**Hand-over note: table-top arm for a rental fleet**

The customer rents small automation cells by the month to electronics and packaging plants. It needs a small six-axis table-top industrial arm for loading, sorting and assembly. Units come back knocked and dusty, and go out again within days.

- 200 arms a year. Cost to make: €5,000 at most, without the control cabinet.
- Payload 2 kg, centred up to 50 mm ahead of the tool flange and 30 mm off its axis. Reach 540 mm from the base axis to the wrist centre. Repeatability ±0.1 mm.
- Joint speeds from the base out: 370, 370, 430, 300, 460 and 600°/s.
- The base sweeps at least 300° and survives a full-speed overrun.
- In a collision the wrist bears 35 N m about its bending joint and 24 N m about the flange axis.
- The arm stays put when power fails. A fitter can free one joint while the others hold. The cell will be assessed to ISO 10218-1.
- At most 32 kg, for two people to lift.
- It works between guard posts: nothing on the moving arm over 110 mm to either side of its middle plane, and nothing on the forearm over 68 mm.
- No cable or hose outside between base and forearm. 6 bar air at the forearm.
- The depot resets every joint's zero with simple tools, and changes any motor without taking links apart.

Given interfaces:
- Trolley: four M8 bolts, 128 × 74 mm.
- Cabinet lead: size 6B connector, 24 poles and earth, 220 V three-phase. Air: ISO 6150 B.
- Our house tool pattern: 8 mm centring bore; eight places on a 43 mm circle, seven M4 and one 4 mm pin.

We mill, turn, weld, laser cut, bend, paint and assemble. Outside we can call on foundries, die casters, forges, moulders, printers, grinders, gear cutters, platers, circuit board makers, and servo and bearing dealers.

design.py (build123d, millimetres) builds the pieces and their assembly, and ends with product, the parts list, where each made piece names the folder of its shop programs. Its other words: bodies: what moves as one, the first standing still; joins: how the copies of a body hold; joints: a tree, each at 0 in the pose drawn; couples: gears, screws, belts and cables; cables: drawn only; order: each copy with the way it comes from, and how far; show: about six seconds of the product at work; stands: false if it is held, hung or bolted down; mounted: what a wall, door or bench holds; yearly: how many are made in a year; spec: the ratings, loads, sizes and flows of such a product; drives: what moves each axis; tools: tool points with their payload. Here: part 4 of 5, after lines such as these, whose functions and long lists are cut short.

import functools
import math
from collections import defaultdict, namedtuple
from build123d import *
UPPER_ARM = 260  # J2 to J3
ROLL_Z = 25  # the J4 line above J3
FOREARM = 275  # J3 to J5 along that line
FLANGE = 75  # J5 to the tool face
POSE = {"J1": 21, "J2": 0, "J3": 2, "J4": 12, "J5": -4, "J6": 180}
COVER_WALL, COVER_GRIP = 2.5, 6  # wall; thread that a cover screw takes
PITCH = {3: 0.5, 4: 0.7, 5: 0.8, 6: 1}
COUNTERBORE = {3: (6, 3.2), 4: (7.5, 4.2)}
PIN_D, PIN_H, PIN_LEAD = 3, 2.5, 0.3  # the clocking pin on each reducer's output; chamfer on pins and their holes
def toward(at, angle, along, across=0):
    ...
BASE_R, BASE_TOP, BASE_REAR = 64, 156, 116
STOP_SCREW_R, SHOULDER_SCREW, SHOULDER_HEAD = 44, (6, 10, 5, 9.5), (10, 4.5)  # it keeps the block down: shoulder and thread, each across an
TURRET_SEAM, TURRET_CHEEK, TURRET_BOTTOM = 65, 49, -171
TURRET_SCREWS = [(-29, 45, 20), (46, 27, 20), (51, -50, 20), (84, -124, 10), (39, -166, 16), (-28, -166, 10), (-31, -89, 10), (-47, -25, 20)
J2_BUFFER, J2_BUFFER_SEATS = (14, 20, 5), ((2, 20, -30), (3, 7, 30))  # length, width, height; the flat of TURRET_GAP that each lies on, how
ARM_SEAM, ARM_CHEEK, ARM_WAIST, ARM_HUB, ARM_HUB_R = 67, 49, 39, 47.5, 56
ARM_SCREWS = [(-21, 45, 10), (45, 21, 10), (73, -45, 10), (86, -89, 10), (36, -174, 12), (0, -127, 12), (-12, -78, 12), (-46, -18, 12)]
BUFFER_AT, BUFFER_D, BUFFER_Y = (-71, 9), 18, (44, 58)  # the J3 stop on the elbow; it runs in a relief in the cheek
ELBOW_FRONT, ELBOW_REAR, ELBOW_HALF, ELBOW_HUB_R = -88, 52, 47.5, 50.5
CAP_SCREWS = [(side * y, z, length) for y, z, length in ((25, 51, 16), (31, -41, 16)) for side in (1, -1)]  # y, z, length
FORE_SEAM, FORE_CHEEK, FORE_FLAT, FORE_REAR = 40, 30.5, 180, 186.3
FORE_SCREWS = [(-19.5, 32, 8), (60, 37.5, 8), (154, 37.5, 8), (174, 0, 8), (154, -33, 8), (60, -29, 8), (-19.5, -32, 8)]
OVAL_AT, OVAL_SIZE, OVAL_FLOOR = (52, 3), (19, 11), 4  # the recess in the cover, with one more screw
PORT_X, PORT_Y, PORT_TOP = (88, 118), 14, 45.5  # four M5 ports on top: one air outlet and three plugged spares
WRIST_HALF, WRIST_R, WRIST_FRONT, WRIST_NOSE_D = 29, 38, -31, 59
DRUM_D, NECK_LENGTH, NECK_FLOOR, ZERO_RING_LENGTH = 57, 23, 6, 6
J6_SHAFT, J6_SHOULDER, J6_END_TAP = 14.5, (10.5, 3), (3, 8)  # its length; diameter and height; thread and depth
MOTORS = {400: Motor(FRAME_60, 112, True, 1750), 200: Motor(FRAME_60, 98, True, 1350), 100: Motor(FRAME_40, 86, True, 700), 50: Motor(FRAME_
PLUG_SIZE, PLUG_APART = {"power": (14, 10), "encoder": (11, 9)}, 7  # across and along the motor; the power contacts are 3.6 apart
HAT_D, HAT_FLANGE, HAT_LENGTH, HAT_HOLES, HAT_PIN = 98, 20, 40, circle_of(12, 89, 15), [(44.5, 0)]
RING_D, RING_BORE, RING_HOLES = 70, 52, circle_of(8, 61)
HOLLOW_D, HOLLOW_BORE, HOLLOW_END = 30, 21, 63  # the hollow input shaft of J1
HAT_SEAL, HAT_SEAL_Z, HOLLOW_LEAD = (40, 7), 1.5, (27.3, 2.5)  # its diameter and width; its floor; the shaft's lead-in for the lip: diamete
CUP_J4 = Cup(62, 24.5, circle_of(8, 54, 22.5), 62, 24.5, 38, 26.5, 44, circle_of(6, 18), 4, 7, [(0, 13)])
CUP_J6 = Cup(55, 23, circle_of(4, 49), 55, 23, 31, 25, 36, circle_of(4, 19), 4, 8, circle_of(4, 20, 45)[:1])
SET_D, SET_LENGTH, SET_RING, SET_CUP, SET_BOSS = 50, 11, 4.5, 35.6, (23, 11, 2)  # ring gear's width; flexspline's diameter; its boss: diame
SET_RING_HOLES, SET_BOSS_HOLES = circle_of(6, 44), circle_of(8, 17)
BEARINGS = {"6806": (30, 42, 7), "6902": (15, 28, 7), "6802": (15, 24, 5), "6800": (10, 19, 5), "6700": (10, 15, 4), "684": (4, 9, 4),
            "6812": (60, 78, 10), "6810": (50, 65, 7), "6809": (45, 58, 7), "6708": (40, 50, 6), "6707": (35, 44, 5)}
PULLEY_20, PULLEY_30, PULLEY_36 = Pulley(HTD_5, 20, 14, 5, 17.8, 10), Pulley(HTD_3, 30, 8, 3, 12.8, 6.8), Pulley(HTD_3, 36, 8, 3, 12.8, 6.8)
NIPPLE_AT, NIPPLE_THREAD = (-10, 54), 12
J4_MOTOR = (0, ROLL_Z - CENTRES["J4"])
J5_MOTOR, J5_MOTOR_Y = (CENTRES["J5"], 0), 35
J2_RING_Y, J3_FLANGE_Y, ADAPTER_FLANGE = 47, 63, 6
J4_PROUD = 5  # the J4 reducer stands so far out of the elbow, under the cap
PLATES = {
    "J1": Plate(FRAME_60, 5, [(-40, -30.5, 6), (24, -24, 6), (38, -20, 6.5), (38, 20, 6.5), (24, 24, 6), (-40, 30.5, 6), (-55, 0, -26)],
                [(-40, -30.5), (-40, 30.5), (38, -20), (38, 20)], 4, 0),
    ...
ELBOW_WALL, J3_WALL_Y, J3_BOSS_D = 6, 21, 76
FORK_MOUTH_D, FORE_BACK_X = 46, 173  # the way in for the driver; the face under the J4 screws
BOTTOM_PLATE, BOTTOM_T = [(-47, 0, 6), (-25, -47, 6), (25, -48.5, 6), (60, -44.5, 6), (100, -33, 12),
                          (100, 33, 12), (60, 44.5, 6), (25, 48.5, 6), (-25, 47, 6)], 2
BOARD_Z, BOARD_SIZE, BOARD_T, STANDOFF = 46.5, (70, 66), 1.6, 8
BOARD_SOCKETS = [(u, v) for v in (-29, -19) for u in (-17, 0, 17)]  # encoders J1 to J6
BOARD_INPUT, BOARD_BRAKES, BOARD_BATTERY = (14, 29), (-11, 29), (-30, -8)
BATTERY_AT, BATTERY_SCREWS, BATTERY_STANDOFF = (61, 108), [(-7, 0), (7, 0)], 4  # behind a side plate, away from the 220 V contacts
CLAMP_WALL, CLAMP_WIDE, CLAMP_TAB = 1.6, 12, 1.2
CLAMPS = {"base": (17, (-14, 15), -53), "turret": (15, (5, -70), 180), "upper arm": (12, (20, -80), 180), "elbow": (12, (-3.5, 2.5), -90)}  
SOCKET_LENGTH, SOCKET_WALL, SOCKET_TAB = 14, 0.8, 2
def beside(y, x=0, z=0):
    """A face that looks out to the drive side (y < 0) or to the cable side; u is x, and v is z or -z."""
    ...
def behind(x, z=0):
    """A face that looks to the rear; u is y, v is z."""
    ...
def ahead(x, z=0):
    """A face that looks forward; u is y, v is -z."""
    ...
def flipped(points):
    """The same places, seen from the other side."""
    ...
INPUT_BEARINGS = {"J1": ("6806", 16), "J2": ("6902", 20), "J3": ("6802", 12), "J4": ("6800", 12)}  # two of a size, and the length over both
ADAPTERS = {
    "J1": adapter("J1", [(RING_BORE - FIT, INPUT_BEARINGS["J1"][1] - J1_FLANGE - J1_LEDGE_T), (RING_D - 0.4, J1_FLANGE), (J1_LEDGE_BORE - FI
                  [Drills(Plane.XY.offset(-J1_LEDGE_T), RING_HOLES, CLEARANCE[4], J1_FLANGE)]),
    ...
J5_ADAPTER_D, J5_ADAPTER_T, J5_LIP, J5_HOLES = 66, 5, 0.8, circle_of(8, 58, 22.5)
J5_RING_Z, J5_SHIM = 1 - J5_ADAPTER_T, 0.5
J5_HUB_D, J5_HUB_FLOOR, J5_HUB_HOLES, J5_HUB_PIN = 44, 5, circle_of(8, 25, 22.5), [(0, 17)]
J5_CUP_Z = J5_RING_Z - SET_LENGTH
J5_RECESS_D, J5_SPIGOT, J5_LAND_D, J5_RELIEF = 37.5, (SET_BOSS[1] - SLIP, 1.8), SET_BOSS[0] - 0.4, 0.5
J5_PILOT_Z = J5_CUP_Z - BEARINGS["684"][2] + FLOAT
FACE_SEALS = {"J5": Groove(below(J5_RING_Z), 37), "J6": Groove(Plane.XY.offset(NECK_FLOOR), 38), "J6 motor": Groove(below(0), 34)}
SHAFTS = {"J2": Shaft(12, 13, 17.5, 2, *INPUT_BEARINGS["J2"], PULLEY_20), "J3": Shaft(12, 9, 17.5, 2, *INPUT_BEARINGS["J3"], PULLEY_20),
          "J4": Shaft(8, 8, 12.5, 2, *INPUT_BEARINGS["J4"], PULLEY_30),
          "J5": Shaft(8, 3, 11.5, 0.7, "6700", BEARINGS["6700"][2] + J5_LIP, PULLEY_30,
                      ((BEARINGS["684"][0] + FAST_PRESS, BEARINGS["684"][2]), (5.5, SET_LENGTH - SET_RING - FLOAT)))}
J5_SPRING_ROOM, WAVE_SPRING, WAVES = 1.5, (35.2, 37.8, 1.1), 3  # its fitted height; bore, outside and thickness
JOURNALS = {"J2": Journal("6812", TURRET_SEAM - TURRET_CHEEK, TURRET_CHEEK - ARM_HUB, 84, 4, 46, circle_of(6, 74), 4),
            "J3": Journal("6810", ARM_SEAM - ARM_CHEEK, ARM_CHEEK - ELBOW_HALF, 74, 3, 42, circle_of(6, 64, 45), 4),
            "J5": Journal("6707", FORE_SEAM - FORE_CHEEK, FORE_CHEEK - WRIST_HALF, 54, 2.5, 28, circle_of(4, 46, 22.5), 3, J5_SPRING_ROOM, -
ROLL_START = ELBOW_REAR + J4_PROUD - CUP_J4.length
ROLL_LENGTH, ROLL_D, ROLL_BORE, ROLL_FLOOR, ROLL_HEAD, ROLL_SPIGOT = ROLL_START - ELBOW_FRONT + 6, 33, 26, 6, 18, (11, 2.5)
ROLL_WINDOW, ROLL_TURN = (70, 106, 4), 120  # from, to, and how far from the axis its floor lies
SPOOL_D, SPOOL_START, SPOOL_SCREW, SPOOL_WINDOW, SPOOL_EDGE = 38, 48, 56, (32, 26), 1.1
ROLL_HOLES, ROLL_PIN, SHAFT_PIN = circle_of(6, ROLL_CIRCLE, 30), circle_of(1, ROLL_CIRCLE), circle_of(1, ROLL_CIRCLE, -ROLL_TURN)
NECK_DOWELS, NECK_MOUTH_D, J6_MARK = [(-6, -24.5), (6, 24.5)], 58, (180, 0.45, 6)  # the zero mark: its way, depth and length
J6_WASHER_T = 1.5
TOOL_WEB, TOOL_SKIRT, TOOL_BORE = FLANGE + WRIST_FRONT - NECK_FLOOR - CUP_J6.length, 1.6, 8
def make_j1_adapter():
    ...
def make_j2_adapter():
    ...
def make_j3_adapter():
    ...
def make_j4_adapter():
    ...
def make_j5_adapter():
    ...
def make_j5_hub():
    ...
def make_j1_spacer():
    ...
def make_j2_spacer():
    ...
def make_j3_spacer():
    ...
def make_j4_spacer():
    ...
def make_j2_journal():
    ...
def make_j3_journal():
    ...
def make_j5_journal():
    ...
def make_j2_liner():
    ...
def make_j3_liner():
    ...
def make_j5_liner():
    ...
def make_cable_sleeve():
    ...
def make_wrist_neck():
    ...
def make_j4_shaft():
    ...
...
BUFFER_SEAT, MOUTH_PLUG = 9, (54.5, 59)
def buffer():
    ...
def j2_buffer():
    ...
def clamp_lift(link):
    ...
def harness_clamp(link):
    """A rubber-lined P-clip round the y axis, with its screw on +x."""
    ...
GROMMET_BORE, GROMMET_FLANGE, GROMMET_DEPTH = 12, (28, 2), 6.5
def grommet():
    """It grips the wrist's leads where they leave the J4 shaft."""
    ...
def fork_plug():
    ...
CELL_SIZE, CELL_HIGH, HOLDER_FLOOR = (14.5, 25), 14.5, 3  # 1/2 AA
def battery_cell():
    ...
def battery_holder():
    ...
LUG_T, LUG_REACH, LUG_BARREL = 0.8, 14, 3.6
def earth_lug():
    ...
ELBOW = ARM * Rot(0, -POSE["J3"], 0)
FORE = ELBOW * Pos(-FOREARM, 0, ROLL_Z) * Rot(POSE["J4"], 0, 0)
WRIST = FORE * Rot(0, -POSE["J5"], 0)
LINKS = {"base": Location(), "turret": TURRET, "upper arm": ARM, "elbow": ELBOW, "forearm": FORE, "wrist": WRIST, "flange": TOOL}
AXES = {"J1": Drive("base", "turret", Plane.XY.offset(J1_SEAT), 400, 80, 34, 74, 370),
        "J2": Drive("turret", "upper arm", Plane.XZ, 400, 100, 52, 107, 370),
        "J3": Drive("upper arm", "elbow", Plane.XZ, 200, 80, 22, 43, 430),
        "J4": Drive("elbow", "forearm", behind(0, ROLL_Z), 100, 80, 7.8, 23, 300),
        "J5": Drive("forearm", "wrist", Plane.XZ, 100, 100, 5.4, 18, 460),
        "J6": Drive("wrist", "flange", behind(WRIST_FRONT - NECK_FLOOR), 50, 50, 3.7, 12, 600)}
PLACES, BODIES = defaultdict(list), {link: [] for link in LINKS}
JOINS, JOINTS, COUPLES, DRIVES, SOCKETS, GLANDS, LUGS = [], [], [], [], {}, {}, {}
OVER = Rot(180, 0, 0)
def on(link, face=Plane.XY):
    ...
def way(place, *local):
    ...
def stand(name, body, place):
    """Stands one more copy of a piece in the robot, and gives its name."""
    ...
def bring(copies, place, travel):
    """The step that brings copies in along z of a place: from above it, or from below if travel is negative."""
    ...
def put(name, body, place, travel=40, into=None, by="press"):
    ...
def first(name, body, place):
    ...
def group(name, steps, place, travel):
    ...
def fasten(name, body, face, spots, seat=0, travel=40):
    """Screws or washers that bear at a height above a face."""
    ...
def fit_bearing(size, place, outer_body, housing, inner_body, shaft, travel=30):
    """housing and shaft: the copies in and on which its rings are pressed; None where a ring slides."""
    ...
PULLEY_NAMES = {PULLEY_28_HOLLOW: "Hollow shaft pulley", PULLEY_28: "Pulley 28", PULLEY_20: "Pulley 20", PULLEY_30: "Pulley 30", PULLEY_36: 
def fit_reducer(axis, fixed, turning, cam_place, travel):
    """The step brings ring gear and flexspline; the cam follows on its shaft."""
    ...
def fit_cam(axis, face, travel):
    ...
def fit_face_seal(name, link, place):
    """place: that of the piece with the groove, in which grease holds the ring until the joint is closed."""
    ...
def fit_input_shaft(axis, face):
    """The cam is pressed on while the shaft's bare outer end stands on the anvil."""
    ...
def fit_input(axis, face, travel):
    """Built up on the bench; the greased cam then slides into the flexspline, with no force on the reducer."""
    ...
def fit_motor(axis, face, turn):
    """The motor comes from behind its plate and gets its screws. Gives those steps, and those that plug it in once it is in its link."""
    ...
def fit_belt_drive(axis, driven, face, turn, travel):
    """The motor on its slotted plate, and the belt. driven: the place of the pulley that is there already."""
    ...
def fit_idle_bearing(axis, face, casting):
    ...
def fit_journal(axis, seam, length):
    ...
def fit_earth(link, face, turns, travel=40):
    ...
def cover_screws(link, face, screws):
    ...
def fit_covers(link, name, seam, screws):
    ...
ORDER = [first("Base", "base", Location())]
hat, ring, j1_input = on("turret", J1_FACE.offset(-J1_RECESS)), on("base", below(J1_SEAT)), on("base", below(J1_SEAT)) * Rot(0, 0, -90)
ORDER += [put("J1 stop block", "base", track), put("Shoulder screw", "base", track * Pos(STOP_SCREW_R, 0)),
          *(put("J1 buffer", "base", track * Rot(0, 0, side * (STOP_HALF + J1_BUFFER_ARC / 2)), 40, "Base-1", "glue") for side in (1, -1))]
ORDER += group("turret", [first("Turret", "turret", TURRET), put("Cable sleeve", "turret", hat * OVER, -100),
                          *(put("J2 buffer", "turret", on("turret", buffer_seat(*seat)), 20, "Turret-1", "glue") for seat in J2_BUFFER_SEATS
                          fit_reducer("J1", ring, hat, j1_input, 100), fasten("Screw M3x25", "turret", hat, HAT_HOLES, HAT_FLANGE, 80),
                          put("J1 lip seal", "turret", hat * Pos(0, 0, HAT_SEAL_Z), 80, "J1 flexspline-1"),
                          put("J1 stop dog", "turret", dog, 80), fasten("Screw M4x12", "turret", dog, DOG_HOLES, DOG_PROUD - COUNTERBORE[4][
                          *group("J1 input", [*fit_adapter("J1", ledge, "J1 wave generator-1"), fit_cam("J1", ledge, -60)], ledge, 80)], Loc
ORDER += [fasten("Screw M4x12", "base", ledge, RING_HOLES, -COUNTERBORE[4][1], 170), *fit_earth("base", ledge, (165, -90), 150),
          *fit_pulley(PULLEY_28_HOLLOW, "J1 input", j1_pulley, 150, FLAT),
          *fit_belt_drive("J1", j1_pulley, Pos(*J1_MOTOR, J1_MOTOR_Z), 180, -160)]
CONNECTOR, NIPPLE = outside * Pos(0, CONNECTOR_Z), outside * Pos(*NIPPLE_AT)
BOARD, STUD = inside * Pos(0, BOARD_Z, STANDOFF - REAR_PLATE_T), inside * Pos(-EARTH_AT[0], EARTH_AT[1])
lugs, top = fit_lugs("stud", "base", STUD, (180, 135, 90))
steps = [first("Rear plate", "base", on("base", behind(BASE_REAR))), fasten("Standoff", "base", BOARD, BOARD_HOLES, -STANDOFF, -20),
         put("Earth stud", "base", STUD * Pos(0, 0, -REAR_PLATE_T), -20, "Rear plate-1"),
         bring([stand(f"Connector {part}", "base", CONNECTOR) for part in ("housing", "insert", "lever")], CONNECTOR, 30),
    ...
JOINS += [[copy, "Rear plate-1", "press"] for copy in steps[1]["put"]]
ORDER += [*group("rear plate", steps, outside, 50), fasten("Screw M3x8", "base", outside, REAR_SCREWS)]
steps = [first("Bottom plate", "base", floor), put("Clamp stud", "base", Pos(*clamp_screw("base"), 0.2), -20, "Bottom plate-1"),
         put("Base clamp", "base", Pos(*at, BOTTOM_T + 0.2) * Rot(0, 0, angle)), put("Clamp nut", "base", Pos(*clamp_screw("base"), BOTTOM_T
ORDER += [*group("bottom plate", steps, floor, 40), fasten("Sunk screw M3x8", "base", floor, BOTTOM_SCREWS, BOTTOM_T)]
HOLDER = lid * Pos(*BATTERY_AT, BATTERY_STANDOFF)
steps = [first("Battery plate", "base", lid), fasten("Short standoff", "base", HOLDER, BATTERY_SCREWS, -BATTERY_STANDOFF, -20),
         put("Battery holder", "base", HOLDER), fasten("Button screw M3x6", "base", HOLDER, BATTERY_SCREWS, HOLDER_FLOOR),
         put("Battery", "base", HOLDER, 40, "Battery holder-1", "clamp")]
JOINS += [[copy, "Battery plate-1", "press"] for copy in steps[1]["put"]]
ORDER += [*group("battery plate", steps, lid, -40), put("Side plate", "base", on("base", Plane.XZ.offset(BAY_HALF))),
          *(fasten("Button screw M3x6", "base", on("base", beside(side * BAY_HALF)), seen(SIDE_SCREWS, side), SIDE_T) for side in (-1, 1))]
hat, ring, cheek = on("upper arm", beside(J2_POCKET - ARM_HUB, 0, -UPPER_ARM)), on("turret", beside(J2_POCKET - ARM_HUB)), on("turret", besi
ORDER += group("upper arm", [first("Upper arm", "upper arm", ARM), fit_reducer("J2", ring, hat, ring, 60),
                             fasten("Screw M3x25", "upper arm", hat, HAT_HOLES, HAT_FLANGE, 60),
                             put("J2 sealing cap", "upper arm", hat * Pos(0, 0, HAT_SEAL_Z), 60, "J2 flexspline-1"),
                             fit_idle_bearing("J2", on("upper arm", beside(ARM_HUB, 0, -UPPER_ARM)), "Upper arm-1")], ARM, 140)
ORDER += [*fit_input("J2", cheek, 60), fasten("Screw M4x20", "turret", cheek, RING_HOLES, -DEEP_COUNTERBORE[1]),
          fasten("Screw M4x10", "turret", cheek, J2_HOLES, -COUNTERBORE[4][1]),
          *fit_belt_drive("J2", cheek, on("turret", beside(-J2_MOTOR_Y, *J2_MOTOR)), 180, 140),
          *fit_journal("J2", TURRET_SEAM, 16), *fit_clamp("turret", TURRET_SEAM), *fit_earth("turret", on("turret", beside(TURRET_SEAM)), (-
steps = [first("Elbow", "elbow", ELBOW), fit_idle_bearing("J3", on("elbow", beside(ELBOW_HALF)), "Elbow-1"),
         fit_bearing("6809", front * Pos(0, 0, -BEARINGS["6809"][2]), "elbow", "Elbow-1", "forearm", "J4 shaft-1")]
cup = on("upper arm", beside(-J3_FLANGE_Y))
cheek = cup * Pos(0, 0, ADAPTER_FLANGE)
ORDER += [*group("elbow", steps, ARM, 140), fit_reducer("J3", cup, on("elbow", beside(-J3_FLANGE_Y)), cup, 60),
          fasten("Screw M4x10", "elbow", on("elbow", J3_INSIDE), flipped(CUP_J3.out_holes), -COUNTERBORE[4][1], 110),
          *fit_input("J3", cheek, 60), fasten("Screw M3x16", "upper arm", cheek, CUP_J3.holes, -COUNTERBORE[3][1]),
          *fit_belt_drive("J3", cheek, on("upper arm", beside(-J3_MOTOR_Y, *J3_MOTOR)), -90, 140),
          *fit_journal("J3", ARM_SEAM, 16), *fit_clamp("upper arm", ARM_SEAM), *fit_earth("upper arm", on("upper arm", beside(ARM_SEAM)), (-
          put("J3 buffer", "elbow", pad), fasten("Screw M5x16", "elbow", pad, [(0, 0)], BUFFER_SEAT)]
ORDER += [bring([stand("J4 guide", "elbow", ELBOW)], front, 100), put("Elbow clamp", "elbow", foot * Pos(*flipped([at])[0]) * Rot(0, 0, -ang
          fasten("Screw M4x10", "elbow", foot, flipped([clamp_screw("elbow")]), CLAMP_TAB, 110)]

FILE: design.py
# J4: the reducer and its belt lie under the cap; the hollow shaft comes from the front
# The forearm's six screws take a driver 250 long through the mouth of the fork, before the wrist and the J5 motor go in
cup, roll = on("elbow", behind(ELBOW_REAR + J4_PROUD, ROLL_Z)), on("forearm", ahead(FOREARM + ROLL_START)) * Rot(0, 0, ROLL_TURN)
rear = cup * Pos(0, 0, ADAPTER_FLANGE)
steps = [first("J4 shaft", "forearm", roll), put("J4 spool", "forearm", roll, -120), put("Sunk screw M3x6", "forearm", roll * behind(SPOOL_D / 2, SPOOL_SCREW).location)]
ORDER += [fit_reducer("J4", cup, on("forearm", behind(FOREARM + ELBOW_REAR + J4_PROUD)) * Rot(0, 0, -ROLL_TURN), cup, 60),
          *fit_input("J4", rear, 60), fasten("Screw M3x35", "elbow", rear, CUP_J4.holes, -COUNTERBORE[3][1]),
          *group("J4 shaft", steps, roll, 140), fasten("Screw M4x12", "forearm", roll, CUP_J4.out_holes, ROLL_FLOOR, 140),
          *fit_belt_drive("J4", rear, on("elbow", behind(ELBOW_REAR)) * Pos(*J4_MOTOR), 0, 120),
          put("Dowel", "forearm", roll * Pos(*SHAFT_PIN[0], ROLL_LENGTH - 4.5), 30, "J4 shaft-1"),
          bring([stand("Forearm", "forearm", FORE)], roll, 40), fasten("Screw M4x16", "forearm", on("forearm", ahead(FORE_BACK_X)), ROLL_HOLES, 0, 240),
          put("Grommet", "forearm", on("forearm", ahead(FORE_BACK_X)), 240, "Forearm-1"), put("Fork plug", "forearm", on("forearm", ahead(MOUTH_PLUG[1])), 120, "Forearm-1")]
AIR_OUTLET = FORE * Pos(*PORTS[0], 34)
ORDER.append({"put": [stand("Air elbow", "forearm", AIR_OUTLET)], "path": [way(FORE, 0, 0, -12), way(FORE, 0, 60, 0)]})
ORDER.append(fasten("Set screw M5x5", "forearm", on("forearm", Plane.XY.offset(PORT_TOP)), PORTS[1:], -1))

# J5: hub, gear set and adapter are built up on the bench and go through the cheek; the wrist is screwed to the hub through the idle bearing
# The 6700 is pressed against its lip with retaining compound, which bears the cam's 30 N of thrust many times over
# The adapter's rim and the hub's face have no room for a groove: they go on with anaerobic flange sealant
cheek, hub = (on(link, beside(-FORE_SEAM - J5_ADAPTER_T)) for link in ("forearm", "wrist"))
nose = on("wrist", ahead(WRIST_FRONT))
steps = [first("Wrist body", "wrist", WRIST), fit_idle_bearing("J5", on("wrist", beside(WRIST_HALF)), "Wrist body-1"),
         fasten("Dowel", "wrist", nose, NECK_DOWELS, -DOWEL / 2)]
JOINS += [[copy, "Wrist body-1", "press"] for copy in steps[-1]["put"]]
ORDER += group("wrist", steps, on("forearm", ahead(0)), 120)
ring, flexspline = fit_reducer("J5", cheek, hub, cheek, 30)["put"]
steps = [first("J5 adapter", "forearm", cheek),
         fit_bearing("6700", cheek * Pos(0, 0, -SHAFTS["J5"].journal), "forearm", "J5 adapter-1", "J5 input", "J5 input shaft-1", -30),
         *fit_input_shaft("J5", cheek),
         fit_bearing("684", cheek * Pos(0, 0, J5_PILOT_Z), "wrist", None, "J5 input", "J5 input shaft-1", -20), fit_face_seal("J5", "forearm", cheek)]
steps = [first("J5 hub", "wrist", hub), put("Dowel", "wrist", hub * Pos(*J5_HUB_PIN[0], J5_CUP_Z - J5_RELIEF - 0.3 - DOWEL), -20, "J5 hub-1"),
         fit_bearing("6708", hub * Pos(0, 0, J5_CUP_Z), "forearm", "Forearm-1", "wrist", "J5 hub-1"),
         bring([flexspline], hub, 30), fasten("Screw M3x6", "wrist", hub, SET_BOSS_HOLES, J5_CUP_Z + SET_BOSS[2]),
         put("Bearing shim", "forearm", cheek * Pos(0, 0, SET_TEETH - J5_SHIM)), bring([ring], cheek, 30),
         *group("J5 input", steps, cheek, 40), fasten("Sunk screw M3x8", "forearm", cheek, SET_RING_HOLES)]
ORDER += [*group("J5 gear", steps, cheek, 50), fasten("Sunk screw M3x12", "forearm", cheek, J5_HOLES),
          fasten("Sunk screw M4x8", "wrist", on("wrist", J5_INSIDE), flipped(J5_HUB_HOLES), 0, 90),
          *fit_belt_drive("J5", cheek, on("forearm", beside(-J5_MOTOR_Y, *J5_MOTOR)), 0, 120), *fit_journal("J5", FORE_SEAM, 10),
          *fit_earth("forearm", on("forearm", beside(FORE_SEAM)), (0,))]

# J6: motor and reducer in line on the neck. The cam is fixed on the shaft by hand, and the greased reducer goes over it
cup, tool = on("wrist", AXES["J6"].line), on("flange", ahead(TOOL_WEB - FLANGE))
steps, plugs = fit_motor("J6", nose, 0)
housed = fit_reducer("J6", cup, on("flange", AXES["J6"].line), cup, -40)["put"]
cam_face = nose * Pos(0, 0, NECK_FLOOR - CUP_RIM["J6"] + J6_CAM)
steps += [fit_cam("J6", nose, 30), put("J6 cam washer", "J6 rotor", cam_face), put("Screw M3x8", "J6 rotor", cam_face * Pos(0, 0, J6_WASHER_T))]
ORDER += [*group("J6 motor", [first("Wrist neck", "wrist", nose), fit_face_seal("J6 motor", "wrist", nose), *steps], nose, 80), *plugs,
          fit_face_seal("J6", "wrist", nose), bring(housed, nose, 40),
          fasten("Screw M3x30", "wrist", cup * OVER, CUP_J6.holes, CUP_J6.flange - J6_HEADS),
          put("Zero ring", "wrist", nose * Pos(0, 0, NECK_LENGTH), 40, "J6 ring gear-1", "glue"),
          put("Tool flange", "flange", tool), fasten("Screw M4x16", "flange", tool, CUP_J6.out_holes, TOOL_WEB - COUNTERBORE[4][1])]

# Covers
cap = on("elbow", behind(ELBOW_REAR))
ORDER += [bring([stand("Elbow cap", "elbow", ELBOW)], cap, 60), cover_screws("elbow", cap, CAP_SCREWS),
          *fit_covers("turret", "Turret", TURRET_SEAM, TURRET_SCREWS), *fit_covers("upper arm", "Arm", ARM_SEAM, ARM_SCREWS),
          *fit_covers("forearm", "Forearm", FORE_SEAM, [*FORE_SCREWS, (*OVAL_AT, OVAL_FLOOR + COVER_GRIP)])]


# ================================================================ Harness
# Each lead is a lay of loose ETFE cores in a greased braid, with no jacket, so that they slide on each other as a joint twists them.
# Power: 3 phases and earth of 0.5 mm2, 2 brake cores of 0.2. Encoder: 3 screened pairs of 0.08. Earth strap: 1.5 mm2.
# At each clamp and at the grommet the bundle is left dry and wound with self-fusing silicone tape to 1 over the bore, so that they squeeze it.
LEADS = {"power": (4, "orange rubber"), "encoder": (3, "green rubber"), "air": (4, "blue plastic"), "earth": (2.4, "yellow rubber")}
# Where each lead lies in the bundle, which fills half of the J1 sleeve
BUNDLE = {"air": (-1, -0.6), "earth": (-4.2, -1.1), ("J6", "power"): (2.2, -3.1), ("J6", "encoder"): (2.1, 1.3),
          ("J5", "power"): (-1.1, 3.6), ("J5", "encoder"): (-1.2, -4.2), ("J4", "power"): (-4.9, 2.1), ("J4", "encoder"): (-4.3, -4),
          ("J3", "power"): (5.3, -0.4), ("J3", "encoder"): (1.9, 5.5), ("J2", "power"): (5, 3.7), ("J2", "encoder"): (1.2, -6.6)}
# Its corners: through the clamp on the bottom plate, in a slack loop up to the J1 sleeve, through a clamp before each idle journal,
# through the elbow's clamp, round the J4 loop, and along the shaft's bore to the grommet. The plugs on the board are left out
BASE_RUN, TURRET_RUN, ARM_RUN = (face + clamp_lift(link) for face, link in zip((BOTTOM_T + 0.2, TURRET_SEAM, ARM_SEAM), CLAMPS))
LOOP_START, LOOP_END = (toward(*CLAMPS["base"][1:], 0, across) for across in (28, -26))
# The J4 loop lies between spool and guide: a fixed leg from the clamp, a half turn, and a moving leg back to the shaft's window. The half turn
# rolls round by half of what J4 turns, from 12 to 198 degrees, so that no length is taken in or paid out. Degrees count from below to the cable side
J4_LOOP_R, J4_LOOP_REAR, J4_LOOP_BEND, J4_LOOP_TURN = 26, -26.5, 19.5, 105 + POSE["J4"] / 2
J4_DIVE = [(-10, 27, -59), (-51, 15, -59), (-100, 9, -67)]  # into the window with J4 at zero: degrees, radius, x
ELBOW_RUN = (GUIDE_WALL - J3_WALL_Y + clamp_lift("elbow"), CLAMPS["elbow"][1][1])


def round_j4(link, angle, r, x):
    y, z = toward((0, 0), angle - 90, r)
    return (link, x, y, z + ROLL_Z) if link == "elbow" else (link, x + FOREARM, y, z)


def j4_loop():
    start, sweep, middle = math.degrees(math.atan2(ELBOW_RUN[0], ROLL_Z - ELBOW_RUN[1])), math.degrees(J4_LOOP_BEND / J4_LOOP_R), J4_LOOP_REAR - J4_LOOP_BEND
    bend = [toward((0, 0), angle, 1.035) for angle in range(-75, 76, 30)]
    path = [*((start + sweep * (1 - c), J4_LOOP_REAR + J4_LOOP_BEND * (1 + s)) for c, s in bend[2::-1]), *((angle, J4_LOOP_REAR) for angle in (29, 62, 95)),
            *((J4_LOOP_TURN + sweep * c, middle - J4_LOOP_BEND * s) for c, s in bend), *((angle, middle - J4_LOOP_BEND) for angle in (93, 65, 37))]
    return [*(round_j4("elbow", angle, J4_LOOP_R, x) for angle, x in path), *(round_j4("forearm", *node) for node in J4_DIVE)]


TRUNK = [("base", *LOOP_START, 120), ("base", *LOOP_START, BASE_RUN), ("base", *LOOP_END, BASE_RUN), ("base", -14, -34, 46), ("base", 0, 0, 84),
         ("turret", 5, 0, -104), ("turret", 5, TURRET_RUN, -104), ("turret", 5, TURRET_RUN, -56), ("turret", 0, 88, 0),
         ("upper arm", 0, 19, -UPPER_ARM), ("upper arm", 21, 22.5, -161.8), ("upper arm", 20, ARM_RUN, -162), ("upper arm", 20, ARM_RUN, -66),
         ("upper arm", 0, 77, 0), ("elbow", 20, *ELBOW_RUN), *j4_loop(), ("forearm", 185, 0, 0), ("forearm", 157, 0, 0)]
BRANCH = {"J2": 5, "J3": 10, "J4": 12}  # how many of those corners the leads of these motors follow


def corner(link, *local):
    return link, (LINKS[link] * Pos(*local)).position


def off(link, place, *local):
    return link, (place * Pos(*local)).position


def strand(lead):
    """The trunk's corners as one lead of the bundle takes them."""
    nodes, offset = [corner(*node) for node in TRUNK], Vector(*BUNDLE[lead])
    corners = [(nodes[0][0], nodes[0][1] + offset)]
    for (_, a), (link, b), (_, c) in zip(nodes, nodes[1:], nodes[2:] + nodes[-1:]):
        come = (b - a).normalized()
        mitre = (come + ((c - b).normalized() if c != b else come)).normalized()
        corners.append((link, b + offset - come * offset.dot(mitre) / come.dot(mitre)))
        offset -= mitre * 2 * offset.dot(mitre)
    return corners


def cable(d, finish, corners):
    """A cable through corners, each rounded to a little over three diameters."""
    def through(link, at, heading):
        return [link, [round(c, 2) for c in at], [round(c, 4) for c in heading]]

    headings = [(b - a).normalized() for (_, a), (_, b) in zip(corners, corners[1:])]
    points = [through(*corners[0], headings[0])]
    for (link, at), come, go in zip(corners[1:], headings, headings[1:]):
        reach = (3 * d + 0.5) * math.tan(math.radians(come.get_angle(go)) / 2)
        points += [through(link, at - come * reach, come), through(link, at + go * reach, go)] if reach > 0.5 else [through(link, at, go)]
    return {"d": d, "finish": finish, "through": [*points, through(*corners[-1], headings[-1])]}


def on_board(place):
    return off("base", BOARD, *place, BOARD_T + 6)


def from_base(axis, kind):
    """Power leads start at the connector, encoder leads at the board; they pass the J1 motor at different heights."""
    k = list(AXES).index(axis)
    side = -1 if axis == "J1" else 1
    if kind == "power":
        y, z = side * 6, 91 + 4.2 * max(k - 1, 0)
        return [corner("base", BASE_REAR - 1, y, z), corner("base", 97, y, z), corner("base", 97, side * 38, z), corner("base", 40, side * 38, z)]
    (_, start), z = on_board(BOARD_SOCKETS[k]), 48 + 4 * k
    return [("base", start), corner("base", 89, start.Y, start.Z), corner("base", 89, side * 37, z), corner("base", 40, side * 37, z)]


def into_trunk(lead, head, count=None):
    (_, start), *corners = strand(lead)[:count]
    return [*head, ("base", Vector(start.X, start.Y, head[-1][1].Z)), *corners]


def arrive(link, place, d, high, aside=0):
    """The last two corners of a lead that ends on a plug, or on the back of a socket if high is negative."""
    return [off(link, place, 0, aside, high + math.copysign(3 * d + 2, high)), off(link, place, 0, 0, high)]


# Between the trunk and the plug
SPURS = {("J1", "power"): [("base", 11.5, -38, 91)], ("J1", "encoder"): [("base", 14.5, -37, 48)],
         ("J3", "power"): [("upper arm", 56, 25, -158), ("upper arm", 57, 73, -167)], ("J3", "encoder"): [("upper arm", 38, 12, -175), ("upper arm", 37, 76, -144)],
         ("J4", "power"): [("upper arm", 56, 82, -150)], ("J4", "encoder"): [("upper arm", 60, 76, -149)],
         ("J6", "power"): [("forearm", 142, 20, 27), ("forearm", 100, 22, 27), ("forearm", 84, 46, 22)],
         ("J6", "encoder"): [("forearm", 142, 24, 27), ("forearm", 100, 26, 27), ("forearm", 78, 46, 12), ("forearm", 78, 45, -12)]}
# Between the gland of a flying lead and its socket; those of J6 take a loop round the journal
FLYING_WAYS = {("J4", "power"): [("elbow", -22, 27, -25), ("elbow", 5, 28, -11), ("upper arm", 4, 79, -9), ("upper arm", 35, 77, -25)],
               ("J4", "encoder"): [("elbow", -22, 28, -34), ("elbow", 9, 28, -4), ("upper arm", 9, 77, -4), ("upper arm", 46, 73, -22)],
               ("J6", "power"): [("wrist", 10, 22, 3), ("forearm", 6, 49, -7), ("forearm", -29, 49, -7), ("forearm", -16, 50, 27)],
               ("J6", "encoder"): [("wrist", 11, 22, -3), ("forearm", 4, 46, 4), ("forearm", -22, 46, 4), ("forearm", -14, 49, -25)]}


def motor_lead(axis, kind):
    (d, finish), head = LEADS[kind], from_base(axis, kind)
    corners, tail = head if axis == "J1" else into_trunk((axis, kind), head, BRANCH.get(axis)), arrive(*SOCKETS[axis, kind], d, PLUG_HIGH)
    if axis == "J2":
        corners.append(("turret", Vector(corners[-1][1].X, corners[-1][1].Y, tail[0][1].Z - 3)))
    return cable(d, finish, [*corners, *(corner(*node) for node in SPURS.get((axis, kind), ())), *tail])


def flying_lead(axis, kind):
    (d, finish), start = LEADS[kind], off(AXES[axis].on, GLANDS[axis, kind], 0, 0, GLAND[1])
    return cable(d, finish, [start, *(corner(*node) for node in FLYING_WAYS[axis, kind]), *arrive(*SOCKETS[axis, kind], d, -SOCKET_LENGTH, 4)])


def air_tube():
    head = [off("base", NIPPLE, 0, 0, -NIPPLE_TAIL), corner("base", 88, *NIPPLE_AT), corner("base", 90, 38, 82), corner("base", 40, 38, 82)]
    return cable(*LEADS["air"], [*into_trunk("air", head), off("forearm", AIR_OUTLET, 54, 0, -AIR_DROP), off("forearm", AIR_OUTLET, AIR_REACH, 0, -AIR_DROP)])


def at_lug(name, k):
    link, place = LUGS[name][k]
    return [off(link, place, -LUG_REACH - out, 0, LUG_BARREL / 2) for out in (8.5, 0)]


def earth_straps():
    """From the connector to the stud, and on from link to link."""
    way_up, insert = strand("earth"), BASE_REAR - 1
    routes = [[corner("base", insert, -10, 112), corner("base", 104, -10, 112), corner("base", 104, -10, 133), *at_lug("stud", 0)],
              [corner("base", insert, 12, 92), corner("base", 103, 12, 92), corner("base", 105, 28, 96), *at_lug("stud", 2)],
              [*at_lug("stud", 1)[::-1], corner("base", 102, 14, 112), corner("base", 97, 41, 112), corner("base", 2, 41, 112), *at_lug("base", 0)],
              [*into_trunk("earth", [*at_lug("base", 1)[::-1], corner("base", -30, 8, 86)], 7), *at_lug("turret", 0)],
              [*at_lug("turret", 1)[::-1], *way_up[8:12], corner("upper arm", 12, 72, -110), *at_lug("upper arm", 0)],
              [*at_lug("upper arm", 1)[::-1], corner("upper arm", -18, 78, -20), *way_up[13:], corner("forearm", 143, 22, 0), *at_lug("forearm", 0)]]
    return [cable(*LEADS["earth"], route) for route in routes]


def jumper(d, finish, start, x, end):
    """A short lead behind the rear plate."""
    return cable(d, finish, [start, corner("base", x, start[1].Y, start[1].Z), corner("base", x, end[1].Y, end[1].Z), end])


# Supply rails, all from the cabinet through the 24-pole connector:
#   Motors: 3 x 220 V from six servo drives, 18 poles; peak 8.4 A (J1, J2), 4.8 A (J3), 3.3 A (J4, J5), 1.8 A (J6) on 10 A contacts,
#     and 2.8 A at most in steady work; the cabinet has the breaker, and each drive trips on overload.
#   Brakes: 24 V, 1.5 A, 1 pole. The encoder board switches each of J1 to J5 by itself, 0.3 A through two cores of its power lead,
#     so that one axis can be freed or tested while the others stay braked. J6 has no brake: its drive shorts the windings.
#   Logic: 24 V, 0.4 A, 1 pole, and 0 V, 1 pole. The board makes 5 V, 0.9 A of it for the six encoders, and adds 3.6 V from the battery for their turn counters.
#   Feedback: the board reads each encoder on its own terminated RS-485 pair, all six at once, and sends the cabinet one frame with all
#     six angles every 62.5 us at 8 Mbit/s; the answer holds the five brake bits. That pair and its screen take the last 3 poles.
#   Earth: the connector's PE contact to the stud on the rear plate. From there a strap goes on to base, turret, upper arm and forearm,
#     and a core in each power lead to its motor, which also earths the elbow and the wrist.
#   The stop buttons act in the cabinet: two contactors cut the drives and the brakes' 24 V, so that all brakes close whatever the board does.
#     A diode and a 47 V Zener in series lie across each coil, so that its current dies five times as fast as on a diode and the brake closes in its rated time.
CABLES = [*(motor_lead(axis, kind) for axis in AXES for kind in PLUG_SIZE), *(flying_lead(*lead) for lead in GLANDS), air_tube(), *earth_straps(),
          jumper(3, "green rubber", corner("base", BASE_REAR - 1, -16, 100), 92, on_board(BOARD_INPUT)),
          jumper(3, "orange rubber", corner("base", BASE_REAR - 1, 15, 98), 92, on_board(BOARD_BRAKES)),
          cable(2, "red rubber", [off("base", HOLDER, CELL_SIZE[1] / 2 + 4, 0, CELL_HIGH - 3), corner("base", 90, 55.5, 108), corner("base", 102, 43, 92),
                                  corner("base", 96, 42, 50), corner("base", 96, 30, 38.5), on_board(BOARD_BATTERY)])]


# ================================================================ Parts list
WHITE = "white paint"
MADE = [("aluminium A356", "black paint", ["Base"]),
        ("aluminium A356", WHITE, ["Turret", "Upper arm", "Elbow", "Forearm", "Wrist body"]),
        ("ABS", WHITE, ["Elbow cap", *(f"{link} {kind} cover" for link in ("Turret", "Arm", "Forearm") for kind in ("belt", "cable"))]),
        ("aluminium 6061-T6", WHITE, ["Wrist neck"]),
        ("aluminium 6061-T6", "aluminium", [*(f"{axis} adapter" for axis in DRIVEN), *PULLEY_NAMES.values()]),
        ("aluminium 5052-H32", "black paint", ["Rear plate", "Bottom plate", "Side plate", "Battery plate"]),
        ("steel C45", "steel", [*(f"{axis} journal" for axis in JOURNALS), *(f"{axis} input shaft" for axis in SHAFTS), "J4 shaft",
                                "J5 hub", "J6 cam washer", *(f"{axis} spacer" for axis in INPUT_BEARINGS)]),
        ("stainless steel 303", "stainless steel", ["Tool flange", "Zero ring"]),
        ("mild steel S235", "zinc steel", [f"{axis} motor plate" for axis in PLATES]),
        ("alloy steel 42CrMo4", "blackened steel", ["J1 stop block", "J1 stop dog"]),
        ("rubber", "#d8cf9a rubber", ["J1 buffer"]),
        ("PA12", "white plastic", ["J4 spool", "J4 guide", *(f"{axis} liner" for axis in JOURNALS)]),
        ("acetal (POM)", "white plastic", ["Cable sleeve"]),
        ("FR4", "green plastic", ["Encoder board"])]
PIECES = {name: {"folder": name.lower().replace(" ", "_"), "material": material, "finish": finish} for material, finish, names in MADE for name in names}
PIECES["J4 guide"]["flexible"] = True


def buy(name, what, material, finish, grams=None, **more):
    PIECES[name] = {"bought": what, "material": material, "finish": finish, **({"grams": round(grams)} if grams else {}), **more}


for name in PLACES:
    for kind, standard in (("Screw", "ISO4762"), ("Button screw", "ISO7380"), ("Sunk screw", "ISO10642"), ("Set screw", "ISO4026"), ("Washer", "ISO7089")):
        if name.startswith(f"{kind} M"):
            PIECES[name] = {"bought": name.replace(kind, standard), "finish": "blackened steel"}

for name, what in {"Dowel": f"ISO2338 {PIN_D}x{DOWEL}", "Standoff": f"STANDOFF M3x{STANDOFF}", "Short standoff": f"STANDOFF M3x{BATTERY_STANDOFF}",
                   **{f"{use} stud": f"STUD M4x{STUD_LENGTH}" for use in ("Earth", "Clamp")}, **{f"{use} nut": "ISO4032 M4" for use in ("Earth", "Clamp")},
                   "Nipple nut": f"ISO4035 M{NIPPLE_THREAD}x1", **{f"{use} O-ring": "ORING {}x{}".format(*oring_size(use)) for use in (*ADAPTERS, *FACE_SEALS)}}.items():
    PIECES[name] = {"bought": what}
for d, length in PAD_SCREW.items():
    buy(f"Washer screw M{d}", f"socket cap screw with captive washer ISO 10644, M{d} x {length}, 12.9", "steel", "blackened steel",
        threads=[{"male": True, "d": d, "pitch": PITCH[d], "from": [0, 0, 0], "to": [0, 0, WASHERS[d][2] - length]}])
buy("Toothed washer", "serrated lock washer DIN 6798 A 4.3", "spring steel", "zinc steel")
buy("Shoulder screw", "socket shoulder screw ISO 7379, {} x {}, M{}, 12.9".format(*SHOULDER_SCREW), "steel", "blackened steel",
    threads=[{"male": True, "d": SHOULDER_SCREW[2], "pitch": PITCH[SHOULDER_SCREW[2]], "from": [0, 0, 0], "to": [0, 0, -SHOULDER_SCREW[3]]}])
buy("Wave spring", "wave spring {} x {} x {}, {} waves, free height 2.2, 150 N at {}".format(*WAVE_SPRING, WAVES, J5_SPRING_ROOM), "spring steel", "blackened steel", flexible=True)
buy("J1 lip seal", "rotary shaft seal DIN 3760 A {} x {} x {}, FKM".format(HOLLOW_D, *HAT_SEAL), "rubber FKM", "black rubber")
buy("J2 sealing cap", "rubber-coated sealing cap {} x {}, NBR".format(*HAT_SEAL), "rubber NBR", "black rubber")
buy("Bearing shim", f"shim ring {SHIM_BORE} x {SET_D} x {J5_SHIM}", "steel", "steel")
for size, (bore, outer, width) in BEARINGS.items():
    for ring in ("inner", "outer"):
        buy(f"Bearing {size} {ring} ring", f"sealed ball bearing {size}-2RS C3, {bore} x {outer} x {width}", "bearing steel 100Cr6", "steel")
for size in (3, 5):
    buy(f"Key {size}", f"parallel key DIN 6885 A {size} x {size} x {2 * size}", "steel C45", "steel")
for watts, motor in MOTORS.items():
    what = f"AC servo motor 220 V {watts} W, 6500 rpm, {motor.frame.side} frame, shaft seal, absolute encoder" + ", 24 V brake" * motor.braked
    for part, share, finish in (("stator", 0.55 if motor.braked else 0.72, "black paint"), ("rotor", 0.18, "steel"),
                                ("encoder", 0.1, "black plastic"), ("brake", 0.17, "dark grey paint"))[:3 + motor.braked]:
        buy(f"Motor {watts} W {part}", what, "steel", finish, share * motor.grams)
PIECES["Motor 50 W rotor"]["threads"] = tapped([(0, 0)], J6_END_TAP[0], J6_SHAFT, J6_SHAFT - J6_END_TAP[1])
PIECES["Motor 100 W encoder with leads"] = PIECES["Motor 100 W encoder"]
REDUCERS = {"J1": ("size 20, hat, hollow shaft, 187 N m tilting", 1500), "J2": ("size 20, hat, high torque", 1350), "J3": ("size 17, cup", 760),
            "J4": ("size 17, flat cup", 460), "J5": ("size 14, flat cup", 60), "J6": ("size 14, flat cup", 350)}
for axis, (kind, grams) in REDUCERS.items():
    what, cup = f"strain wave reducer {kind}, {AXES[axis].ratio}:1, " + ("bare gear set" if axis == "J5" else "with crossed roller bearing"), CUPS.get(axis)
    ring_taps = tapped(SET_RING_HOLES, 3, J5_RING_Z, SET_TEETH) if axis == "J5" else tapped(RING_HOLES, 4, HAT_LENGTH, HAT_LENGTH - HAT_TAPS)
    ring_threads, shares = {} if cup else {"threads": ring_taps}, (0.38, 0.5, 0.12) if axis in ("J1", "J2") else (0.6, 0.29, 0.11)
    out_threads = {"threads": tapped(cup.out_holes, cup.out_screw, -cup.length, cup.out_depth - cup.length)} if cup else {}
    for part, share, more in zip(("ring gear", "flexspline", "wave generator"), shares, (ring_threads, out_threads, {})):
        buy(f"{axis} {part}", what, "steel", "steel", grams * share, **more)
for axis in DRIVEN:
    buy(f"{axis} belt", belt_name(axis), "rubber", "black rubber")
for kind, rating, grams in (("power", "6 poles, 250 V 10 A", 6), ("encoder", "6 poles and screen", 4)):
    buy(f"{kind.title()} plug", f"keyed {kind} plug with latch, {rating}", "PA6", "black plastic", grams)
    buy(f"{kind.title()} socket", f"keyed {kind} cable socket with fixing tab, {rating}", "PA6", "black plastic", grams)
for link, (bore, *_) in CLAMPS.items():
    buy(f"{link.capitalize()} clamp", f"rubber-lined P-clip DIN 3016, {bore} x {CLAMP_WIDE}", "steel", "black rubber", 0.6 * bore)
buy("Grommet", f"slit cable grommet {ROLL_BORE} / {GROMMET_BORE}", "rubber NBR", "black rubber")
for part, material, finish, grams in (("housing", "aluminium", "grey paint", 70), ("insert", "PC", "beige plastic", 55), ("lever", "steel", "zinc steel", 30)):
    buy(f"Connector {part}", "Han 6B bulkhead connector with locking lever, 24 poles + PE, 250 V 10 A", material, finish, grams)
buy("Air nipple", "bulkhead air nipple ISO 6150 B, push-in 4", "brass", "chrome",
    threads=[{"male": True, "d": NIPPLE_THREAD, "pitch": 1, "from": [0, 0, 0], "to": [0, 0, -11]}])
buy("Air elbow", "swivel push-in elbow M5 with thread sealant, tube 4", "brass", "chrome",
    threads=[{"male": True, "d": 5, "pitch": PITCH[5], "from": [0, 0, 0], "to": [0, 0, AIR_THREAD]}])
# The buffer's bush is drawn as part of it
buy("J3 buffer", f"polyurethane buffer {BUFFER_D} x {BUFFER_Y[1] - BUFFER_Y[0]} with a steel bush for its screw", "TPU", "#d8cf9a plastic")
buy("J2 buffer", "polyurethane bumper pad {} x {} x {}, 90 Shore A".format(*J2_BUFFER), "TPU", "white plastic")
buy("Fork plug", f"blanking plug {FORK_MOUTH_D}", "rubber", "white plastic")
buy("Battery", "lithium cell ER14250, 3.6 V 1.2 Ah, not rechargeable", "steel", "purple plastic", 10)
buy("Battery holder", "clip holder for a 1/2 AA cell, with lead and JST PH plug", "PP", "black plastic", 5)
buy("Earth lug", "crimp ring terminal M4", "copper", "tin")


if __name__ == "__main__":
    assembly = Compound(children=[
        PLACES["Base"][0] * make_base(),  # Base-1
        PLACES["J1 adapter"][0] * make_j1_adapter(),  # J1 adapter-1
        *[place * bearing_ring("6806", True) for place in PLACES["Bearing 6806 outer ring"]],  # Bearing 6806 outer ring
        *[place * bearing_ring("6806", False) for place in PLACES["Bearing 6806 inner ring"]],  # Bearing 6806 inner ring
        PLACES["J1 spacer"][0] * make_j1_spacer(),  # J1 spacer-1
        PLACES["J1 O-ring"][0] * oring("J1"),  # J1 O-ring-1
        PLACES["J1 stop block"][0] * make_j1_stop_block(),  # J1 stop block-1
        PLACES["Shoulder screw"][0] * shoulder_screw(),  # Shoulder screw-1
        *[place * make_j1_buffer() for place in PLACES["J1 buffer"]],  # J1 buffer
        PLACES["J1 stop dog"][0] * make_j1_stop_dog(),  # J1 stop dog-1
        PLACES["Turret"][0] * make_turret(),  # Turret-1
        *[place * j2_buffer() for place in PLACES["J2 buffer"]],  # J2 buffer
        PLACES["Cable sleeve"][0] * make_cable_sleeve(),  # Cable sleeve-1
        PLACES["J1 ring gear"][0] * hat_ring(),  # J1 ring gear-1
        PLACES["J1 flexspline"][0] * hat_output(),  # J1 flexspline-1
        PLACES["J1 lip seal"][0] * hat_seal(),  # J1 lip seal-1
        PLACES["J1 wave generator"][0] * j1_wave_generator(),  # J1 wave generator-1
        PLACES["Hollow shaft pulley"][0] * make_hollow_shaft_pulley(),  # Hollow shaft pulley-1
        PLACES["J1 motor plate"][0] * make_j1_motor_plate(),  # J1 motor plate-1
        *[place * motor_stator(400) for place in PLACES["Motor 400 W stator"]],  # Motor 400 W stator
        *[place * motor_rotor(400) for place in PLACES["Motor 400 W rotor"]],  # Motor 400 W rotor
        *[place * motor_encoder(400) for place in PLACES["Motor 400 W encoder"]],  # Motor 400 W encoder
        *[place * motor_brake(400) for place in PLACES["Motor 400 W brake"]],  # Motor 400 W brake
        *[place * motor_plug("power") for place in PLACES["Power plug"]],  # Power plug
        *[place * motor_plug("encoder") for place in PLACES["Encoder plug"]],  # Encoder plug
        *[place * lead_socket("power") for place in PLACES["Power socket"]],  # Power socket
        *[place * lead_socket("encoder") for place in PLACES["Encoder socket"]],  # Encoder socket
        PLACES["Pulley 28"][0] * make_pulley_28(),  # Pulley 28-1
        PLACES["J1 belt"][0] * belt("J1"),  # J1 belt-1
        PLACES["Rear plate"][0] * make_rear_plate(),  # Rear plate-1
        *[place * standoff(STANDOFF) for place in PLACES["Standoff"]],  # Standoff
        PLACES["Earth stud"][0] * clinch_stud(),  # Earth stud-1
        PLACES["Connector housing"][0] * connector_housing(),  # Connector housing-1
        PLACES["Connector insert"][0] * connector_insert(),  # Connector insert-1
        PLACES["Connector lever"][0] * connector_lever(),  # Connector lever-1
        PLACES["Air nipple"][0] * air_nipple(),  # Air nipple-1
        PLACES["Battery holder"][0] * battery_holder(),  # Battery holder-1
        PLACES["Battery"][0] * battery_cell(),  # Battery-1
        PLACES["Encoder board"][0] * make_encoder_board(),  # Encoder board-1
        *[place * earth_lug() for place in PLACES["Earth lug"]],  # Earth lug
        *[place * toothed_washer() for place in PLACES["Toothed washer"]],  # Toothed washer
        PLACES["Bottom plate"][0] * make_bottom_plate(),  # Bottom plate-1
        PLACES["Clamp stud"][0] * clinch_stud(),  # Clamp stud-1
        PLACES["Base clamp"][0] * harness_clamp("base"),  # Base clamp-1
        PLACES["Side plate"][0] * make_side_plate(),  # Side plate-1
        PLACES["Battery plate"][0] * make_battery_plate(),  # Battery plate-1
        *[place * standoff(BATTERY_STANDOFF) for place in PLACES["Short standoff"]],  # Short standoff
        PLACES["Upper arm"][0] * make_upper_arm(),  # Upper arm-1
        PLACES["J2 ring gear"][0] * hat_ring(),  # J2 ring gear-1
        PLACES["J2 flexspline"][0] * hat_output(),  # J2 flexspline-1
        PLACES["J2 wave generator"][0] * j2_wave_generator(),  # J2 wave generator-1
        PLACES["Bearing 6812 outer ring"][0] * bearing_ring("6812", True),  # Bearing 6812 outer ring-1
        PLACES["Bearing 6812 inner ring"][0] * bearing_ring("6812", False),  # Bearing 6812 inner ring-1
        PLACES["J2 adapter"][0] * make_j2_adapter(),  # J2 adapter-1
        *[place * bearing_ring("6802", True) for place in PLACES["Bearing 6802 outer ring"]],  # Bearing 6802 outer ring
        *[place * bearing_ring("6802", False) for place in PLACES["Bearing 6802 inner ring"]],  # Bearing 6802 inner ring
        *[place * bearing_ring("6902", True) for place in PLACES["Bearing 6902 outer ring"]],  # Bearing 6902 outer ring
        *[place * bearing_ring("6902", False) for place in PLACES["Bearing 6902 inner ring"]],  # Bearing 6902 inner ring
        PLACES["J2 spacer"][0] * make_j2_spacer(),  # J2 spacer-1
        PLACES["J2 input shaft"][0] * make_j2_input_shaft(),  # J2 input shaft-1
        *[place * shaft_key(PULLEY_20) for place in PLACES["Key 5"]],  # Key 5
        *[place * make_pulley_20() for place in PLACES["Pulley 20"]],  # Pulley 20
        PLACES["J2 sealing cap"][0] * hat_seal(blank=True),  # J2 sealing cap-1
        PLACES["J2 O-ring"][0] * oring("J2"),  # J2 O-ring-1
        PLACES["J2 motor plate"][0] * make_j2_motor_plate(),  # J2 motor plate-1
        PLACES["J2 belt"][0] * belt("J2"),  # J2 belt-1
        PLACES["J2 journal"][0] * make_j2_journal(),  # J2 journal-1
        PLACES["J2 liner"][0] * make_j2_liner(),  # J2 liner-1
        PLACES["Turret clamp"][0] * harness_clamp("turret"),  # Turret clamp-1
        PLACES["Upper arm clamp"][0] * harness_clamp("upper arm"),  # Upper arm clamp-1
        PLACES["Elbow"][0] * make_elbow(),  # Elbow-1
        PLACES["Bearing 6810 outer ring"][0] * bearing_ring("6810", True),  # Bearing 6810 outer ring-1
        PLACES["Bearing 6810 inner ring"][0] * bearing_ring("6810", False),  # Bearing 6810 inner ring-1
        PLACES["Bearing 6809 outer ring"][0] * bearing_ring("6809", True),  # Bearing 6809 outer ring-1
        PLACES["Bearing 6809 inner ring"][0] * bearing_ring("6809", False),  # Bearing 6809 inner ring-1
        PLACES["J3 ring gear"][0] * cup_housing("J3"),  # J3 ring gear-1
        PLACES["J3 flexspline"][0] * cup_output("J3"),  # J3 flexspline-1
        PLACES["J3 wave generator"][0] * cup_wave_generator("J3"),  # J3 wave generator-1
        PLACES["J3 adapter"][0] * make_j3_adapter(),  # J3 adapter-1
        PLACES["J3 spacer"][0] * make_j3_spacer(),  # J3 spacer-1
        PLACES["J3 input shaft"][0] * make_j3_input_shaft(),  # J3 input shaft-1
        PLACES["J3 O-ring"][0] * oring("J3"),  # J3 O-ring-1
        PLACES["J3 motor plate"][0] * make_j3_motor_plate(),  # J3 motor plate-1
        PLACES["Motor 200 W stator"][0] * motor_stator(200),  # Motor 200 W stator-1
        PLACES["Motor 200 W rotor"][0] * motor_rotor(200),  # Motor 200 W rotor-1
        PLACES["Motor 200 W encoder"][0] * motor_encoder(200),  # Motor 200 W encoder-1
        PLACES["Motor 200 W brake"][0] * motor_brake(200),  # Motor 200 W brake-1
        PLACES["J3 belt"][0] * belt("J3"),  # J3 belt-1
        PLACES["J3 journal"][0] * make_j3_journal(),  # J3 journal-1
        PLACES["J3 liner"][0] * make_j3_liner(),  # J3 liner-1
        PLACES["J3 buffer"][0] * buffer(),  # J3 buffer-1
        PLACES["J4 ring gear"][0] * cup_housing("J4"),  # J4 ring gear-1
        PLACES["J4 flexspline"][0] * cup_output("J4"),  # J4 flexspline-1
        PLACES["J4 wave generator"][0] * cup_wave_generator("J4"),  # J4 wave generator-1
        PLACES["J4 adapter"][0] * make_j4_adapter(),  # J4 adapter-1
        *[place * bearing_ring("6800", True) for place in PLACES["Bearing 6800 outer ring"]],  # Bearing 6800 outer ring
        *[place * bearing_ring("6800", False) for place in PLACES["Bearing 6800 inner ring"]],  # Bearing 6800 inner ring
        PLACES["J4 spacer"][0] * make_j4_spacer(),  # J4 spacer-1
        PLACES["J4 input shaft"][0] * make_j4_input_shaft(),  # J4 input shaft-1
        *[place * shaft_key(PULLEY_30) for place in PLACES["Key 3"]],  # Key 3
        *[place * make_pulley_30() for place in PLACES["Pulley 30"]],  # Pulley 30
        PLACES["J4 O-ring"][0] * oring("J4"),  # J4 O-ring-1
        PLACES["J4 shaft"][0] * make_j4_shaft(),  # J4 shaft-1
        PLACES["J4 guide"][0] * make_j4_guide(),  # J4 guide-1
        PLACES["Elbow clamp"][0] * harness_clamp("elbow"),  # Elbow clamp-1
        PLACES["J4 spool"][0] * make_j4_spool(),  # J4 spool-1
        PLACES["J4 motor plate"][0] * make_j4_motor_plate(),  # J4 motor plate-1
        *[place * motor_stator(100) for place in PLACES["Motor 100 W stator"]],  # Motor 100 W stator
        *[place * motor_rotor(100) for place in PLACES["Motor 100 W rotor"]],  # Motor 100 W rotor
        PLACES["Motor 100 W encoder with leads"][0] * motor_encoder(100, flying=True),  # Motor 100 W encoder with leads-1
        PLACES["Motor 100 W encoder"][0] * motor_encoder(100),  # Motor 100 W encoder-1
        *[place * motor_brake(100) for place in PLACES["Motor 100 W brake"]],  # Motor 100 W brake
        PLACES["J4 belt"][0] * belt("J4"),  # J4 belt-1
        PLACES["Forearm"][0] * make_forearm(),  # Forearm-1
        PLACES["Grommet"][0] * grommet(),  # Grommet-1
        PLACES["Fork plug"][0] * fork_plug(),  # Fork plug-1
        PLACES["Air elbow"][0] * air_elbow(),  # Air elbow-1
        PLACES["Wrist body"][0] * make_wrist_body(),  # Wrist body-1
        PLACES["Bearing 6707 outer ring"][0] * bearing_ring("6707", True),  # Bearing 6707 outer ring-1
        PLACES["Bearing 6707 inner ring"][0] * bearing_ring("6707", False),  # Bearing 6707 inner ring-1
        PLACES["J5 hub"][0] * make_j5_hub(),  # J5 hub-1
        PLACES["Bearing 684 outer ring"][0] * bearing_ring("684", True),  # Bearing 684 outer ring-1
        PLACES["Bearing 684 inner ring"][0] * bearing_ring("684", False),  # Bearing 684 inner ring-1
        PLACES["Bearing 6708 outer ring"][0] * bearing_ring("6708", True),  # Bearing 6708 outer ring-1
        PLACES["Bearing 6708 inner ring"][0] * bearing_ring("6708", False),  # Bearing 6708 inner ring-1
        PLACES["Bearing 6700 outer ring"][0] * bearing_ring("6700", True),  # Bearing 6700 outer ring-1
        PLACES["Bearing 6700 inner ring"][0] * bearing_ring("6700", False),  # Bearing 6700 inner ring-1
        PLACES["Bearing shim"][0] * bearing_shim(),  # Bearing shim-1
        PLACES["J5 ring gear"][0] * set_ring(),  # J5 ring gear-1
        PLACES["J5 flexspline"][0] * set_flexspline(),  # J5 flexspline-1
        PLACES["J5 wave generator"][0] * set_wave_generator(),  # J5 wave generator-1
        PLACES["J5 adapter"][0] * make_j5_adapter(),  # J5 adapter-1
        PLACES["J5 O-ring"][0] * oring("J5"),  # J5 O-ring-1
        PLACES["J5 input shaft"][0] * make_j5_input_shaft(),  # J5 input shaft-1
        PLACES["Pulley 36"][0] * make_pulley_36(),  # Pulley 36-1
        PLACES["J5 motor plate"][0] * make_j5_motor_plate(),  # J5 motor plate-1
        PLACES["J5 belt"][0] * belt("J5"),  # J5 belt-1
        PLACES["J5 journal"][0] * make_j5_journal(),  # J5 journal-1
        PLACES["J5 liner"][0] * make_j5_liner(),  # J5 liner-1
        PLACES["Wave spring"][0] * wave_spring(),  # Wave spring-1
        PLACES["Wrist neck"][0] * make_wrist_neck(),  # Wrist neck-1
        PLACES["J6 motor O-ring"][0] * oring("J6 motor"),  # J6 motor O-ring-1
        PLACES["J6 O-ring"][0] * oring("J6"),  # J6 O-ring-1
        PLACES["Motor 50 W stator"][0] * motor_stator(50),  # Motor 50 W stator-1
        PLACES["Motor 50 W rotor"][0] * motor_rotor(50),  # Motor 50 W rotor-1
